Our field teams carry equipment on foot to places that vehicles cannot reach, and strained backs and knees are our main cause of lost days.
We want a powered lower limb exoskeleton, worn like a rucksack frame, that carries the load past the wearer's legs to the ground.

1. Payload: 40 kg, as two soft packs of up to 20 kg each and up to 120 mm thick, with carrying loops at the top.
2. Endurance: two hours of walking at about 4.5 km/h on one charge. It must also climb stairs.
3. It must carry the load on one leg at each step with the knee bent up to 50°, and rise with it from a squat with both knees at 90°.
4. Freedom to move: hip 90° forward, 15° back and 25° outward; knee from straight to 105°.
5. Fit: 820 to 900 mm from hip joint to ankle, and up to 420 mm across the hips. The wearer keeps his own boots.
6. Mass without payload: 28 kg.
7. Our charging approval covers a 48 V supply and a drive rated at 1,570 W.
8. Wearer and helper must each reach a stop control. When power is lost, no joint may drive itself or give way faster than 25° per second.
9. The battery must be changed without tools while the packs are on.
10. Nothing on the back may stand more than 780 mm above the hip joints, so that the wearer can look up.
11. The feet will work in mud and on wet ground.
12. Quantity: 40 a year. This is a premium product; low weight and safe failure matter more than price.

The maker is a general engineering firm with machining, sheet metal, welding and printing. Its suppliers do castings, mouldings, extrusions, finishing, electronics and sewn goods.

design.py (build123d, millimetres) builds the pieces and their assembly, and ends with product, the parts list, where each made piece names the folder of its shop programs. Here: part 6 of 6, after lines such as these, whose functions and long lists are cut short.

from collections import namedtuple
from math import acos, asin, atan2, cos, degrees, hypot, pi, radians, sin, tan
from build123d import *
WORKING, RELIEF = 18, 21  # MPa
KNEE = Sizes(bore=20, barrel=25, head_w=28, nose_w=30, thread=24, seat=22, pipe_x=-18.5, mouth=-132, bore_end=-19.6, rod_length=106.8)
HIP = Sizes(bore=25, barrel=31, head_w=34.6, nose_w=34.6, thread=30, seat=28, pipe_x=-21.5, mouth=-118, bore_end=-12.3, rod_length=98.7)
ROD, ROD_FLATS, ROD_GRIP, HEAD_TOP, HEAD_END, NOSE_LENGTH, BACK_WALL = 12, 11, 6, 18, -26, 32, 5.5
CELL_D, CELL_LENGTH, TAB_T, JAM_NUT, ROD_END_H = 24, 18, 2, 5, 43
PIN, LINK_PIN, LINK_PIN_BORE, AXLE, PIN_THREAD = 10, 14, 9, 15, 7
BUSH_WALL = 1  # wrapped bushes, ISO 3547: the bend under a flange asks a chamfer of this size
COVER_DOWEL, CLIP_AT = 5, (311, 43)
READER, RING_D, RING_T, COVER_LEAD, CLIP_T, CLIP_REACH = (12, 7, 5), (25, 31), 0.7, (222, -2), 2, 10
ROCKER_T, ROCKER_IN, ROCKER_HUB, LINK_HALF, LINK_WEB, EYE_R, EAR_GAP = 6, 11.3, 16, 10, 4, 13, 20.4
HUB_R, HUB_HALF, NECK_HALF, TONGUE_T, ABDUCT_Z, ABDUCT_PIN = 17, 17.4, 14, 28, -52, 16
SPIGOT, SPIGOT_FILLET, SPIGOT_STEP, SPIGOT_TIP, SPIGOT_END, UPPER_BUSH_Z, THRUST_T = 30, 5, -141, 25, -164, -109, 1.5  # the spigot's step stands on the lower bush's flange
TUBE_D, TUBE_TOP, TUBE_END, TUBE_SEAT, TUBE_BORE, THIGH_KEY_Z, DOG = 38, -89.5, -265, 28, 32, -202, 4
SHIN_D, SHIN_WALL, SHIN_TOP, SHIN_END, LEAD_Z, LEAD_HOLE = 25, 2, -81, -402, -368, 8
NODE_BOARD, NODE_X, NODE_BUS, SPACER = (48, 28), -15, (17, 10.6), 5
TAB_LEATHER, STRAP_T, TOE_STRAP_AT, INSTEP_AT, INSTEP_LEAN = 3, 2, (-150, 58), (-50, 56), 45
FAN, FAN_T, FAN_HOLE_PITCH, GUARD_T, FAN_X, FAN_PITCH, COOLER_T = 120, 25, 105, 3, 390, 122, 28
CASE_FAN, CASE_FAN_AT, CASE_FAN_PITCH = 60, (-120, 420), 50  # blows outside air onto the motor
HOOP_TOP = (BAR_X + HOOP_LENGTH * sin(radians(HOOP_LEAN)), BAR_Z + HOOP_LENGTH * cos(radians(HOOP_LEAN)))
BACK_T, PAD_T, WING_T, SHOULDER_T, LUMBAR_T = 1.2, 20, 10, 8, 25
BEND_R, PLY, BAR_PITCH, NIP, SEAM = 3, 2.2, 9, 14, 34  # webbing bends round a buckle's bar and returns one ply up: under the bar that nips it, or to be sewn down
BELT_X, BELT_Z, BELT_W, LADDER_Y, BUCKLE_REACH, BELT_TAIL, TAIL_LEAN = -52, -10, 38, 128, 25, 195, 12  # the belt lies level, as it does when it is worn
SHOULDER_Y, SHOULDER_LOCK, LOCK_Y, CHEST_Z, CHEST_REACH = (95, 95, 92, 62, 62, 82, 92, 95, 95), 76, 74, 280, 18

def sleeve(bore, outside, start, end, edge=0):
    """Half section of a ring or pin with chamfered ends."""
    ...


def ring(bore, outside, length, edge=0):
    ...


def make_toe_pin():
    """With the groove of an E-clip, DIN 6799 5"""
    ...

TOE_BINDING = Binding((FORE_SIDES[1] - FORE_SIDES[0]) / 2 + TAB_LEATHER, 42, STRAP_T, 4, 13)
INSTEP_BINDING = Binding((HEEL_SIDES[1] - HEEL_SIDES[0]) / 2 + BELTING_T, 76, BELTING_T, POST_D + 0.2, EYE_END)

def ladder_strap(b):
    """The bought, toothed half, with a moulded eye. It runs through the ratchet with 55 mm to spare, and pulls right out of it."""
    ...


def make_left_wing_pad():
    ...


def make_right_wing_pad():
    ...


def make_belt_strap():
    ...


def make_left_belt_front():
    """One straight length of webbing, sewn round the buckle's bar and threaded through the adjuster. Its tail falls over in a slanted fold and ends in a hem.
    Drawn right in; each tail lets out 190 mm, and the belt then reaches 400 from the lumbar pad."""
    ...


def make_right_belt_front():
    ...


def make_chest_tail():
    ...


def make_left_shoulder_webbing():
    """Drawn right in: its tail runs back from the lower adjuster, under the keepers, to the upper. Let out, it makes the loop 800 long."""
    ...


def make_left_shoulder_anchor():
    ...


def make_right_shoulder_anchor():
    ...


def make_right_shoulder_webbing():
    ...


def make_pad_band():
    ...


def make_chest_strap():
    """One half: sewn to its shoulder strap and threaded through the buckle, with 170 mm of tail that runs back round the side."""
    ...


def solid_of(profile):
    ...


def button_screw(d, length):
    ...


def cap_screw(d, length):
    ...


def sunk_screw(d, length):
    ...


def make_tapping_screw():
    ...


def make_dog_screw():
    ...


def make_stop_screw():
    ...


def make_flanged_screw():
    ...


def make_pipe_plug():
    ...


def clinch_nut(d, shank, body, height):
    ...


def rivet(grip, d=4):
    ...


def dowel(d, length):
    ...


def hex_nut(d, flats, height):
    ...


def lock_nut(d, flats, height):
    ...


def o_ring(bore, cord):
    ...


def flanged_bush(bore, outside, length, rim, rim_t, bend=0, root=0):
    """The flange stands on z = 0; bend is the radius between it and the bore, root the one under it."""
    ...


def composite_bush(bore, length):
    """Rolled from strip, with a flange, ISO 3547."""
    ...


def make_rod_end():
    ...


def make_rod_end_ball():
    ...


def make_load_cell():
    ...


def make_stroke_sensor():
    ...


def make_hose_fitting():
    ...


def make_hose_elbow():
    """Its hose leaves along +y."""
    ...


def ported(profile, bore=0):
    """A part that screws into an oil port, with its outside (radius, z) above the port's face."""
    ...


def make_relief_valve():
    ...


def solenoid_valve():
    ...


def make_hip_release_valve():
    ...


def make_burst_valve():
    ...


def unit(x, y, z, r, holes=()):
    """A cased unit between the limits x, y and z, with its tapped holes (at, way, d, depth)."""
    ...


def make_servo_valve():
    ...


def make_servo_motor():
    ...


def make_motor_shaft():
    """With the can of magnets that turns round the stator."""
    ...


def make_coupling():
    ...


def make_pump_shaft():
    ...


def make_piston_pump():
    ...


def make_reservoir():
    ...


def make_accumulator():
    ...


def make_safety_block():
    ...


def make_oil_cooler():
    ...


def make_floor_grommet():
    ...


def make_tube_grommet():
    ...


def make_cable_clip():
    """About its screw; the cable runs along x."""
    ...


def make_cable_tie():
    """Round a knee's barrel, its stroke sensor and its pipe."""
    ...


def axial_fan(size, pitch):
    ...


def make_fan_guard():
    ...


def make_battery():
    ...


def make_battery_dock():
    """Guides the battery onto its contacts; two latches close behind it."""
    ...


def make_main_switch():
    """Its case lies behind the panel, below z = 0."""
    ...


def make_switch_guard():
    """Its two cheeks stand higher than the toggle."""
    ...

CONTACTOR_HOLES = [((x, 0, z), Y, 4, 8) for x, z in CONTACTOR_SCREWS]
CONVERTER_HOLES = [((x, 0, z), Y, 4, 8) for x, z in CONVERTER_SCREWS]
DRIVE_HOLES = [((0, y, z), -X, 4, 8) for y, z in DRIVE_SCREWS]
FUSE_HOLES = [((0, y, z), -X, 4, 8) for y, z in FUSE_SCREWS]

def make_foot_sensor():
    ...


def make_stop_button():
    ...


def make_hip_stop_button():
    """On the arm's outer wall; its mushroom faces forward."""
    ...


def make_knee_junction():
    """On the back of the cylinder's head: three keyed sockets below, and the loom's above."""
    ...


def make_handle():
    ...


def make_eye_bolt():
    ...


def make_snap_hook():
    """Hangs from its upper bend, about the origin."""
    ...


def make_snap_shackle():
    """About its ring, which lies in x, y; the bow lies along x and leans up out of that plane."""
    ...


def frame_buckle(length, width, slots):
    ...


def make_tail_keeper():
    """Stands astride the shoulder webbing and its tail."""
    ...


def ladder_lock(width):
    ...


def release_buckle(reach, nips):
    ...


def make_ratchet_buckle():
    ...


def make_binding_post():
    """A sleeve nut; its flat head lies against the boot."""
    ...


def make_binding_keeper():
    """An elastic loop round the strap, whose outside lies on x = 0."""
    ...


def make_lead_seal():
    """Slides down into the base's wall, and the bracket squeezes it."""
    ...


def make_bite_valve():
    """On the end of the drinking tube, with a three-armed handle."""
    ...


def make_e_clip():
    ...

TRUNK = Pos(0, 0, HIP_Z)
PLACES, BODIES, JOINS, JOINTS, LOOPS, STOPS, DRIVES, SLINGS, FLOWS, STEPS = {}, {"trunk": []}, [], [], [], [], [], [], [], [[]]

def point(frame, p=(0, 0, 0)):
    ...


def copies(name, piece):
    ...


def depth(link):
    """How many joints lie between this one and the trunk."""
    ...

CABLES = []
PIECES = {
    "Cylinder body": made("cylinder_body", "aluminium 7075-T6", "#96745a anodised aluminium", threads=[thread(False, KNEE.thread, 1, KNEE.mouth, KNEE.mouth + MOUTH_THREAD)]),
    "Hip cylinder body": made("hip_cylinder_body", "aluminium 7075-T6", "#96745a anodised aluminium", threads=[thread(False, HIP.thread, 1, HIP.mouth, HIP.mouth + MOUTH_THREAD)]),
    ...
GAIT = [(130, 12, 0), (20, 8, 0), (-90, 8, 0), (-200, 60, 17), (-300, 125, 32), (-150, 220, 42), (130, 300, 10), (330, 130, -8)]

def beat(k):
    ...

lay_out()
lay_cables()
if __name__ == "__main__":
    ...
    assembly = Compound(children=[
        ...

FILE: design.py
        *copies("Left wing pad", make_left_wing_pad()),  # Left wing pad
        *copies("Right wing pad", make_right_wing_pad()),  # Right wing pad
        *copies("Belt strap", make_belt_strap()),  # Belt strap
        *copies("Left belt front", make_left_belt_front()),  # Left belt front
        *copies("Right belt front", make_right_belt_front()),  # Right belt front
        *copies("Chest tail", make_chest_tail()),  # Chest tail
        *copies("Chest strap", make_chest_strap()),  # Chest strap
        *copies("Left shoulder webbing", make_left_shoulder_webbing()),  # Left shoulder webbing
        *copies("Right shoulder webbing", make_right_shoulder_webbing()),  # Right shoulder webbing
        *copies("Left shoulder anchor", make_left_shoulder_anchor()),  # Left shoulder anchor
        *copies("Right shoulder anchor", make_right_shoulder_anchor()),  # Right shoulder anchor
        *copies("Pad band", make_pad_band()),  # Pad band
        *copies("Button screw M3x6", button_screw(3, 6)),  # Button screw M3x6
        *copies("Button screw M3x12", button_screw(3, 12)),  # Button screw M3x12
        *copies("Button screw M4x8", button_screw(4, 8)),  # Button screw M4x8
        *copies("Button screw M4x10", button_screw(4, 10)),  # Button screw M4x10
        *copies("Button screw M4x12", button_screw(4, 12)),  # Button screw M4x12
        *copies("Button screw M4x14", button_screw(4, 14)),  # Button screw M4x14
        *copies("Button screw M4x16", button_screw(4, 16)),  # Button screw M4x16
        *copies("Button screw M4x20", button_screw(4, 20)),  # Button screw M4x20
        *copies("Button screw M4x35", button_screw(4, 35)),  # Button screw M4x35
        *copies("Button screw M5x6", button_screw(5, 6)),  # Button screw M5x6
        *copies("Button screw M5x10", button_screw(5, 10)),  # Button screw M5x10
        *copies("Button screw M5x12", button_screw(5, 12)),  # Button screw M5x12
        *copies("Button screw M5x30", button_screw(5, 30)),  # Button screw M5x30
        *copies("Button screw M6x8", button_screw(6, 8)),  # Button screw M6x8
        *copies("Cap screw M4x12", cap_screw(4, 12)),  # Cap screw M4x12
        *copies("Cap screw M4x18", cap_screw(4, 18)),  # Cap screw M4x18
        *copies("Cap screw M4x22", cap_screw(4, 22)),  # Cap screw M4x22
        *copies("Cap screw M5x12", cap_screw(5, 12)),  # Cap screw M5x12
        *copies("Cap screw M5x16", cap_screw(5, 16)),  # Cap screw M5x16
        *copies("Cap screw M5x60", cap_screw(5, 60)),  # Cap screw M5x60
        *copies("Countersunk screw M5x12", sunk_screw(5, 12)),  # Countersunk screw M5x12
        *copies("Countersunk screw M6x25", sunk_screw(6, 25)),  # Countersunk screw M6x25
        *copies("Countersunk screw M6x35", sunk_screw(6, 35)),  # Countersunk screw M6x35
        *copies("Countersunk screw M6x40", sunk_screw(6, 40)),  # Countersunk screw M6x40
        *copies("Pivot bolt", cap_screw(12, 100)),  # Pivot bolt
        *copies("Tapping screw", make_tapping_screw()),  # Tapping screw
        *copies("Clinch nut M4", clinch_nut(4, 5.4, 7.9, 2)),  # Clinch nut M4
        *copies("Clinch nut M6", clinch_nut(6, 8.75, 11, 4)),  # Clinch nut M6
        *copies("Standoff M3x8", ring(3, 4.2, 8)),  # Standoff M3x8
        *copies("Rivet 3x2.5", rivet(2.5, 3)),  # Rivet 3x2.5
        *copies("Rivet 4x3.2", rivet(BACK_T + STRAP_T)),  # Rivet 4x3.2
        *copies("Rivet 4x5", rivet(5)),  # Rivet 4x5
        *copies("Rivet 4x6.5", rivet(6.5)),  # Rivet 4x6.5
        *copies("Jam nut", hex_nut(10, 16, JAM_NUT)),  # Jam nut
        *copies("Toe pin", make_toe_pin()),  # Toe pin
        *copies("E-clip", make_e_clip()),  # E-clip
        *copies("Dowel 5x12", dowel(COVER_DOWEL, 12)),  # Dowel 5x12
        *copies("Dowel 6x16", dowel(6, 16)),  # Dowel 6x16
        *copies("Dowel 6x35", dowel(6, 35)),  # Dowel 6x35
        *copies("O-ring 5x1", o_ring(5.3, 1)),  # O-ring 5x1
        *copies("O-ring 6x1", o_ring(6.3, 1)),  # O-ring 6x1
        *copies("O-ring 7x1", o_ring(7.3, 1)),  # O-ring 7x1
        *copies("O-ring 19x1.5", o_ring(19.3, 1.5)),  # O-ring 19x1.5
        *copies("O-ring 25x1.5", o_ring(25.3, 1.5)),  # O-ring 25x1.5
        *copies("Flanged bush 10x9", composite_bush(PIN, 9)),  # Flanged bush 10x9
        *copies("Flanged bush 10x12", composite_bush(PIN, 12)),  # Flanged bush 10x12
        *copies("Flanged bush 15x12", composite_bush(AXLE, 12)),  # Flanged bush 15x12
        *copies("Flanged bush 16x12", composite_bush(ABDUCT_PIN, 12)),  # Flanged bush 16x12
        *copies("Flanged bush 25x10", flanged_bush(SPIGOT_TIP, TUBE_SEAT, 10, SPIGOT, THRUST_T, 1)),  # Flanged bush 25x10
        *copies("Plain bush 30x15", ring(SPIGOT + 0.04, TUBE_BORE, 15)),  # Plain bush 30x15
        *copies("Wrapped bush 12x12", ring(ROD + 0.04, 14, 12)),  # Wrapped bush 12x12
        *copies("Wrapped bush 14x20", ring(LINK_PIN + 0.02, LINK_PIN + 2 * BUSH_WALL, 2 * LINK_HALF)),  # Wrapped bush 14x20
        *copies("Dog screw", make_dog_screw()),  # Dog screw
        *copies("Flanged screw M5x6", make_flanged_screw()),  # Flanged screw M5x6
        *copies("Stop screw", make_stop_screw()),  # Stop screw
        *copies("Thumb screw", solid_of([(0, -8), (2, -8), (2, 0), (8, 0), (8, 3.5), (0, 3.5)])),  # Thumb screw
        *copies("Set screw M4x8", solid_of(sleeve(0, 4, -8, 0, 0.4))),  # Set screw M4x8
        *copies("Pipe plug", make_pipe_plug()),  # Pipe plug
        *copies("Bonded seal", ring(5.7, 9.2, 1)),  # Bonded seal
        *copies("Cover grommet", solid_of([(1.6, -4), (3, -4), (3, 0), (4.5, 0), (4.5, 1.5), (1.6, 1.5)])),  # Cover grommet
        *copies("Guide band", ring(KNEE.bore - 3, KNEE.bore - 0.02, 4)),  # Guide band
        *copies("Hip guide band", ring(HIP.bore - 3, HIP.bore - 0.02, 4)),  # Hip guide band
        *copies("Piston seal", ring(KNEE.bore - 5, KNEE.bore + 0.8, 2.1)),  # Piston seal
        *copies("Hip piston seal", ring(HIP.bore - 5, HIP.bore + 0.8, 2.1)),  # Hip piston seal
        *copies("Rod seal", ring(ROD - 0.8, 17, 2.8)),  # Rod seal
        *copies("Wiper", solid_of([(ROD / 2, -2), (6.3, -2), (6.7, 0), (8, 0), (8, 2.5), (6.4, 2.5)])),  # Wiper
        *copies("Stroke sensor", make_stroke_sensor()),  # Stroke sensor
        *copies("Stroke sensor rod", ring(0, 3, 120)),  # Stroke sensor rod
        *copies("Load cell", make_load_cell()),  # Load cell
        *copies("Rod end", make_rod_end()),  # Rod end
        *copies("Rod end ball", make_rod_end_ball()),  # Rod end ball
        *copies("Hose fitting", make_hose_fitting()),  # Hose fitting
        *copies("Hose elbow", make_hose_elbow()),  # Hose elbow
        *copies("Port plug", ported([(7, 0), (7, 3)])),  # Port plug
        *copies("Filter", ported([(8, 0), (8, 8), (15, 8), (15, 66), (5.5, 66), (5.5, 84)], 4)),  # Filter
        *copies("Pressure sensor", ported([(9.5, 0), (9.5, 36), (6, 36), (6, 46)])),  # Pressure sensor
        *copies("Relief valve", make_relief_valve()),  # Relief valve
        *copies("Lowering valve", solenoid_valve()),  # Lowering valve
        *copies("Swing valve", solenoid_valve()),  # Swing valve
        *copies("Hip release valve", make_hip_release_valve()),  # Hip release valve
        *copies("Burst valve", make_burst_valve()),  # Burst valve
        *copies("Servo valve", make_servo_valve()),  # Servo valve
        *copies("Servo motor", make_servo_motor()),  # Servo motor
        *copies("Motor shaft", make_motor_shaft()),  # Motor shaft
        *copies("Coupling", make_coupling()),  # Coupling
        *copies("Piston pump", make_piston_pump()),  # Piston pump
        *copies("Pump shaft", make_pump_shaft()),  # Pump shaft
        *copies("Floor grommet", make_floor_grommet()),  # Floor grommet
        *copies("Cable clip", make_cable_clip()),  # Cable clip
        *copies("Cable tie", make_cable_tie()),  # Cable tie
        *copies("Tube end bush", flanged_bush(15, SHIN_D - 2 * SHIN_WALL, 5, SHIN_D - 0.6, 1.5)),  # Tube end bush
        *copies("Tube grommet", make_tube_grommet()),  # Tube grommet
        *copies("Lead seal", make_lead_seal()),  # Lead seal
        *copies("Reservoir", make_reservoir()),  # Reservoir
        *copies("Accumulator", make_accumulator()),  # Accumulator
        *copies("Safety block", make_safety_block()),  # Safety block
        *copies("Oil cooler", make_oil_cooler()),  # Oil cooler
        *copies("Fan", axial_fan(FAN, FAN_HOLE_PITCH)),  # Fan
        *copies("Case fan", axial_fan(CASE_FAN, CASE_FAN_PITCH)),  # Case fan
        *copies("Fan guard", make_fan_guard()),  # Fan guard
        *copies("Battery", make_battery()),  # Battery
        *copies("Battery dock", make_battery_dock()),  # Battery dock
        *copies("Main switch", make_main_switch()),  # Main switch
        *copies("Main switch nut", hex_nut(12, 14, 2.5)),  # Main switch nut
        *copies("Switch guard", make_switch_guard()),  # Switch guard
        *copies("Case washer", ring(6.4, 30, 1.5)),  # Case washer
        *copies("Lock nut M4", lock_nut(4, 7, 3.2)),  # Lock nut M4
        *copies("Lock nut M6", lock_nut(6, 10, 5.2)),  # Lock nut M6
        *copies("Strap washer", ring(4.3, 12, 1)),  # Strap washer
        *copies("Contactor", unit((211, 241), (0, 38), (564, 598), 3, CONTACTOR_HOLES)),  # Contactor
        *copies("Converter", unit((318, 340), (0, 58), (452, 543), 2, CONVERTER_HOLES)),  # Converter
        *copies("Servo drive", unit((-28, 0), (-108, -22), (497, 613), 2, DRIVE_HOLES)),  # Servo drive
        *copies("Fuse holder", unit((-20, 0), (-66, -4), (430, 450), 3, FUSE_HOLES)),  # Fuse holder
        *copies("Stop button", make_stop_button()),  # Stop button
        *copies("Stop button nut", ring(22, 29, 6)),  # Stop button nut
        *copies("Hip stop button", make_hip_stop_button()),  # Hip stop button
        *copies("Charge socket", solid_of([(0, -16), (8, -16), (8, 0), (9.5, 0), (9.5, 6), (6.5, 6), (6.5, -2), (0, -2)])),  # Charge socket
        *copies("Charge socket nut", hex_nut(16, 19, 3)),  # Charge socket nut
        *copies("Charge cap", solid_of([(9.25, 0.5), (11, 0.5), (11, 8), (0, 8), (0, 6), (9.25, 6)])),  # Charge cap
        *copies("Foot socket", solid_of([(0, -12), (4, -12), (4, 0), (5.5, 0), (5.5, 20), (3, 28), (0, 28)])),  # Foot socket
        *copies("Knee junction", make_knee_junction()),  # Knee junction
        *copies("Foot sensor", make_foot_sensor()),  # Foot sensor
        *copies("Encoder ring", ring(*RING_D, RING_T)),  # Encoder ring
        *copies("Encoder reader", unit((-5.95, 5.95), (-3.45, 3.45), (0, READER[2]), 2.1)),  # Encoder reader
        *copies("Board spacer", ring(3.2, 5.5, SPACER)),  # Board spacer
        *copies("Handle", make_handle()),  # Handle
        *copies("Eye bolt", make_eye_bolt()),  # Eye bolt
        *copies("Snap hook", make_snap_hook()),  # Snap hook
        *copies("Snap shackle", make_snap_shackle()),  # Snap shackle
        *copies("Ratchet buckle", make_ratchet_buckle()),  # Ratchet buckle
        *copies("Toe ladder", ladder_strap(TOE_BINDING)),  # Toe ladder
        *copies("Instep ladder", ladder_strap(INSTEP_BINDING)),  # Instep ladder
        *copies("Binding post", make_binding_post()),  # Binding post
        *copies("Binding washer", ring(6.4, 18, 1.6)),  # Binding washer
        *copies("Binding keeper", make_binding_keeper()),  # Binding keeper
        *copies("Belt adjuster", ladder_lock(38)),  # Belt adjuster
        *copies("Strap adjuster", ladder_lock(25)),  # Strap adjuster
        *copies("Tail keeper", make_tail_keeper()),  # Tail keeper
        *copies("D ring", frame_buckle(24, 30, [(-8, 8)])),  # D ring
        *copies("Bite valve", make_bite_valve()),  # Bite valve
        *copies("Belt buckle", release_buckle(BUCKLE_REACH, [])),  # Belt buckle
        *copies("Chest buckle", release_buckle(CHEST_REACH, [-CHEST_REACH - NIP, CHEST_REACH + NIP])),  # Chest buckle
        *copies("Chest slider", frame_buckle(24, 46, [(-8, -2), (2, 8)])),  # Chest slider
        *copies("Load buckle 38", ladder_lock(38)),  # Load buckle 38
        *copies("Load buckle 50", ladder_lock(50)),  # Load buckle 50
    ])
    product = {
        "name": "Hydraulic load-carrying leg exoskeleton",
        "yearly": 40,
        "pieces": PIECES,
        "bodies": BODIES,
        "joins": JOINS,
        "tolerances": {"together": [[hand + " hip arm", hand + " arm cover"] for hand in ("Left", "Right")]},
        "joints": sorted(JOINTS, key=depth),
        "loops": LOOPS,
        "stops": STOPS,
        "slings": SLINGS,
        "drives": DRIVES,
        "tools": [{"on": "Load hoop-1", "at": point(TRUNK, (HOOP_TOP[0], 0, HOOP_TOP[1])), "payload_kg": 40}],
        "balances": True,  # it is the wearer who keeps the balance; taken off, it sits on its two rest feet on a stand, with the load's weight ahead of them
        "cables": CABLES,
        "order": STEPS[0],
        "show": [*[beat(k) for k in range(2, len(GAIT) + 3)], beat(-1)],
        "carries": [{"on": ["Load hoop-1"], "newtons": 400}],
        "spec": {"grams": 28000, "volts": 48, "watts": 1570, "run_hours": 2, "flows": FLOWS,
                 "loads": [{"in": name, "bar": 10 * RELIEF} for name in ("Cylinder body-1", "Hip cylinder body-1", "Manifold-1")]},
    }
